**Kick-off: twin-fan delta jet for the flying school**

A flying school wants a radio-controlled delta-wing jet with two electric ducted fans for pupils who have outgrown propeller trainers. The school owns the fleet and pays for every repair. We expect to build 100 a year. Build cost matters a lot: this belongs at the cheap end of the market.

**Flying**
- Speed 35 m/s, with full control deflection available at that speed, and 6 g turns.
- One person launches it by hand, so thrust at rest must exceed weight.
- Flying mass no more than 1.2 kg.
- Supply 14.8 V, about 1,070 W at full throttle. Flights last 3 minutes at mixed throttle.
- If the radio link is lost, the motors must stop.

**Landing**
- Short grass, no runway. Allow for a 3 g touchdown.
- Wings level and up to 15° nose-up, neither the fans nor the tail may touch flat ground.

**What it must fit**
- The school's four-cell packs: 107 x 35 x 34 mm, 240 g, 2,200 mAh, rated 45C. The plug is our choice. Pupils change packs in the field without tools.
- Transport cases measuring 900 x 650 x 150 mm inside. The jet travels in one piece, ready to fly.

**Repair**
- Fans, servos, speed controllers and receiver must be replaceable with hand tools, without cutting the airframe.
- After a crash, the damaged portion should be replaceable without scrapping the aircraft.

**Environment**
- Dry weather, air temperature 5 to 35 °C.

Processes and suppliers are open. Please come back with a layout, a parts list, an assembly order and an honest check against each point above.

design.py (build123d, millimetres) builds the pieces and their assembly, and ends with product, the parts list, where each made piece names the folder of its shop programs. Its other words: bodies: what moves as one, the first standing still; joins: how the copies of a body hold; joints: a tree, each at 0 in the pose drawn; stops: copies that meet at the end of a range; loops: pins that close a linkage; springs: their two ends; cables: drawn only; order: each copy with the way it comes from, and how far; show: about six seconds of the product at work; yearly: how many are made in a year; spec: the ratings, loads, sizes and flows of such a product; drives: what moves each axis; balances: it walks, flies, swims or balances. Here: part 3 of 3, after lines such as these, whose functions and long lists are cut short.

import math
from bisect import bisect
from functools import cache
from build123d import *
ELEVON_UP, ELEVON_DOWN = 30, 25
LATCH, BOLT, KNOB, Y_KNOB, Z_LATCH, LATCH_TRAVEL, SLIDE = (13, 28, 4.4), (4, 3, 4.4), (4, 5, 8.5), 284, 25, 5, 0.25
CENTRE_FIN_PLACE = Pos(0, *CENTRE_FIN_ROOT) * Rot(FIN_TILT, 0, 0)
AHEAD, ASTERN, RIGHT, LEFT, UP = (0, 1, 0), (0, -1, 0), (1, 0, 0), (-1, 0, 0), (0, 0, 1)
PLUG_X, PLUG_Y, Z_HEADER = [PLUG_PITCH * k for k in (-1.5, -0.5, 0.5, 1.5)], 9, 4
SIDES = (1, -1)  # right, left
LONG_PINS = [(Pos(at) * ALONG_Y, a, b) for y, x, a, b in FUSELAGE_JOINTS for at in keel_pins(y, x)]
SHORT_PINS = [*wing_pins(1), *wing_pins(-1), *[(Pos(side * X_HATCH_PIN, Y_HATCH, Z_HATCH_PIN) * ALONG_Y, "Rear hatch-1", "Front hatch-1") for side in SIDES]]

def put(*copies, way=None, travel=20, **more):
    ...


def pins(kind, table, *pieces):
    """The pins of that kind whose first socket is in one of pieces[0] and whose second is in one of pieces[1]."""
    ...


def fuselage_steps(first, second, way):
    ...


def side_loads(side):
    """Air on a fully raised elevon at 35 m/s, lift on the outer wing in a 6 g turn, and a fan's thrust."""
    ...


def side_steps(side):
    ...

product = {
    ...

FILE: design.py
    "order": [
        put("Bay fuselage-1"),
        *fuselage_steps("Bay fuselage-1", "Front fuselage-1", AHEAD),
        *fuselage_steps("Front fuselage-1", "Nose-1", AHEAD),
        put("Bumper-1", path=[[0, -100, 0], [0, 0, 60]]),
        put("Tray-1", path=[[0, 0, 10], [0, -240, 0]]),
        put(*pins("Long pin", LONG_PINS, ["Bay fuselage-1"], ["Mid fuselage-1"]), way=ASTERN),
        {"group": "mid fuselage", "steps": [put("Mid fuselage-1"), put("Latch spring-1", way=AHEAD, travel=40), put("Latch-1", way=AHEAD, travel=30), put("Skid-1", "Skid-2", way=(0, 0, -1))]},
        put("@mid fuselage", way=ASTERN),  # tape holds the latch's knob back while this joint cures
        # Both extension leads are laid in now, from the receiver's place out through the side ribs, which lie just inside the open rear joint
        *fuselage_steps("Mid fuselage-1", "Rear fuselage-1", ASTERN),
        *fuselage_steps("Rear fuselage-1", "Tail cone-1", ASTERN),
        put("Spar-1", way=RIGHT, travel=270),
        *side_steps(1),
        *side_steps(-1),
        put("Centre fin-1", way=[round(v, 4) for v in Plane(CENTRE_FIN_PLACE).z_dir]),
        put("Receiver-1", path=[[0, 0, 2], [0, 15, 0], [0, 0, 60]]),
        *[put(f"Servo plug-{k + 1}", way=UP, travel=50) for k in range(len(PLUG_X))],
        put("Battery pad-1", path=[[0, 0, 10], [0, -50, 0], [0, 0, 50]]),
        put("Battery-1", path=[[0, 0, 1.5], [0, -49, 0], [0, 0, 60]]),
        put("Strap-1", in_place="wound"),
        put("Plug pad-1", way=UP, travel=30),
        {"group": "supply plug", "steps": [put("Harness plug-1"), put("Battery plug-1", way=AHEAD)]},
        put("@supply plug", way=UP, travel=30),
        {"group": "hatch", "steps": [put("Rear hatch-1"), put(*pins("Short pin", SHORT_PINS, ["Rear hatch-1"], ["Front hatch-1"]), way=AHEAD), put("Front hatch-1", way=AHEAD), put("Magnet-2", way=(0, 0, -1))]},
        put("Magnet-1", way=UP),
        put("@hatch", way=UP, travel=30, aside={"Latch-1": [0, -LATCH_TRAVEL, 0]}),
    ],
    "show": [
        {"move": {"right fan": 720, "left fan": 720}, "seconds": 1},
        {"move": {"right fan": 2160, "left fan": 2160, "right elevon": -ELEVON_UP, "left elevon": -ELEVON_UP}, "seconds": 1},
        {"move": {"right fan": 3600, "left fan": 3600, "right elevon": ELEVON_DOWN, "left elevon": ELEVON_DOWN}, "seconds": 1},
        {"move": {"right fan": 5040, "left fan": 5040, "right elevon": -20, "left elevon": 20}, "seconds": 1},
        {"move": {"right fan": 6480, "left fan": 6480, "right elevon": 20, "left elevon": -20}, "seconds": 1},
        {"move": {"right fan": 7920, "left fan": 7920, "right elevon": 0, "left elevon": 0}, "seconds": 1},
    ],
    "spec": {
        "grams": 890, "size": [560, 790, None], "volts": 14.8, "watts": 1070, "run_hours": 0.05,
        "loads": [load for side in SIDES for load in side_loads(side)],
    },
}
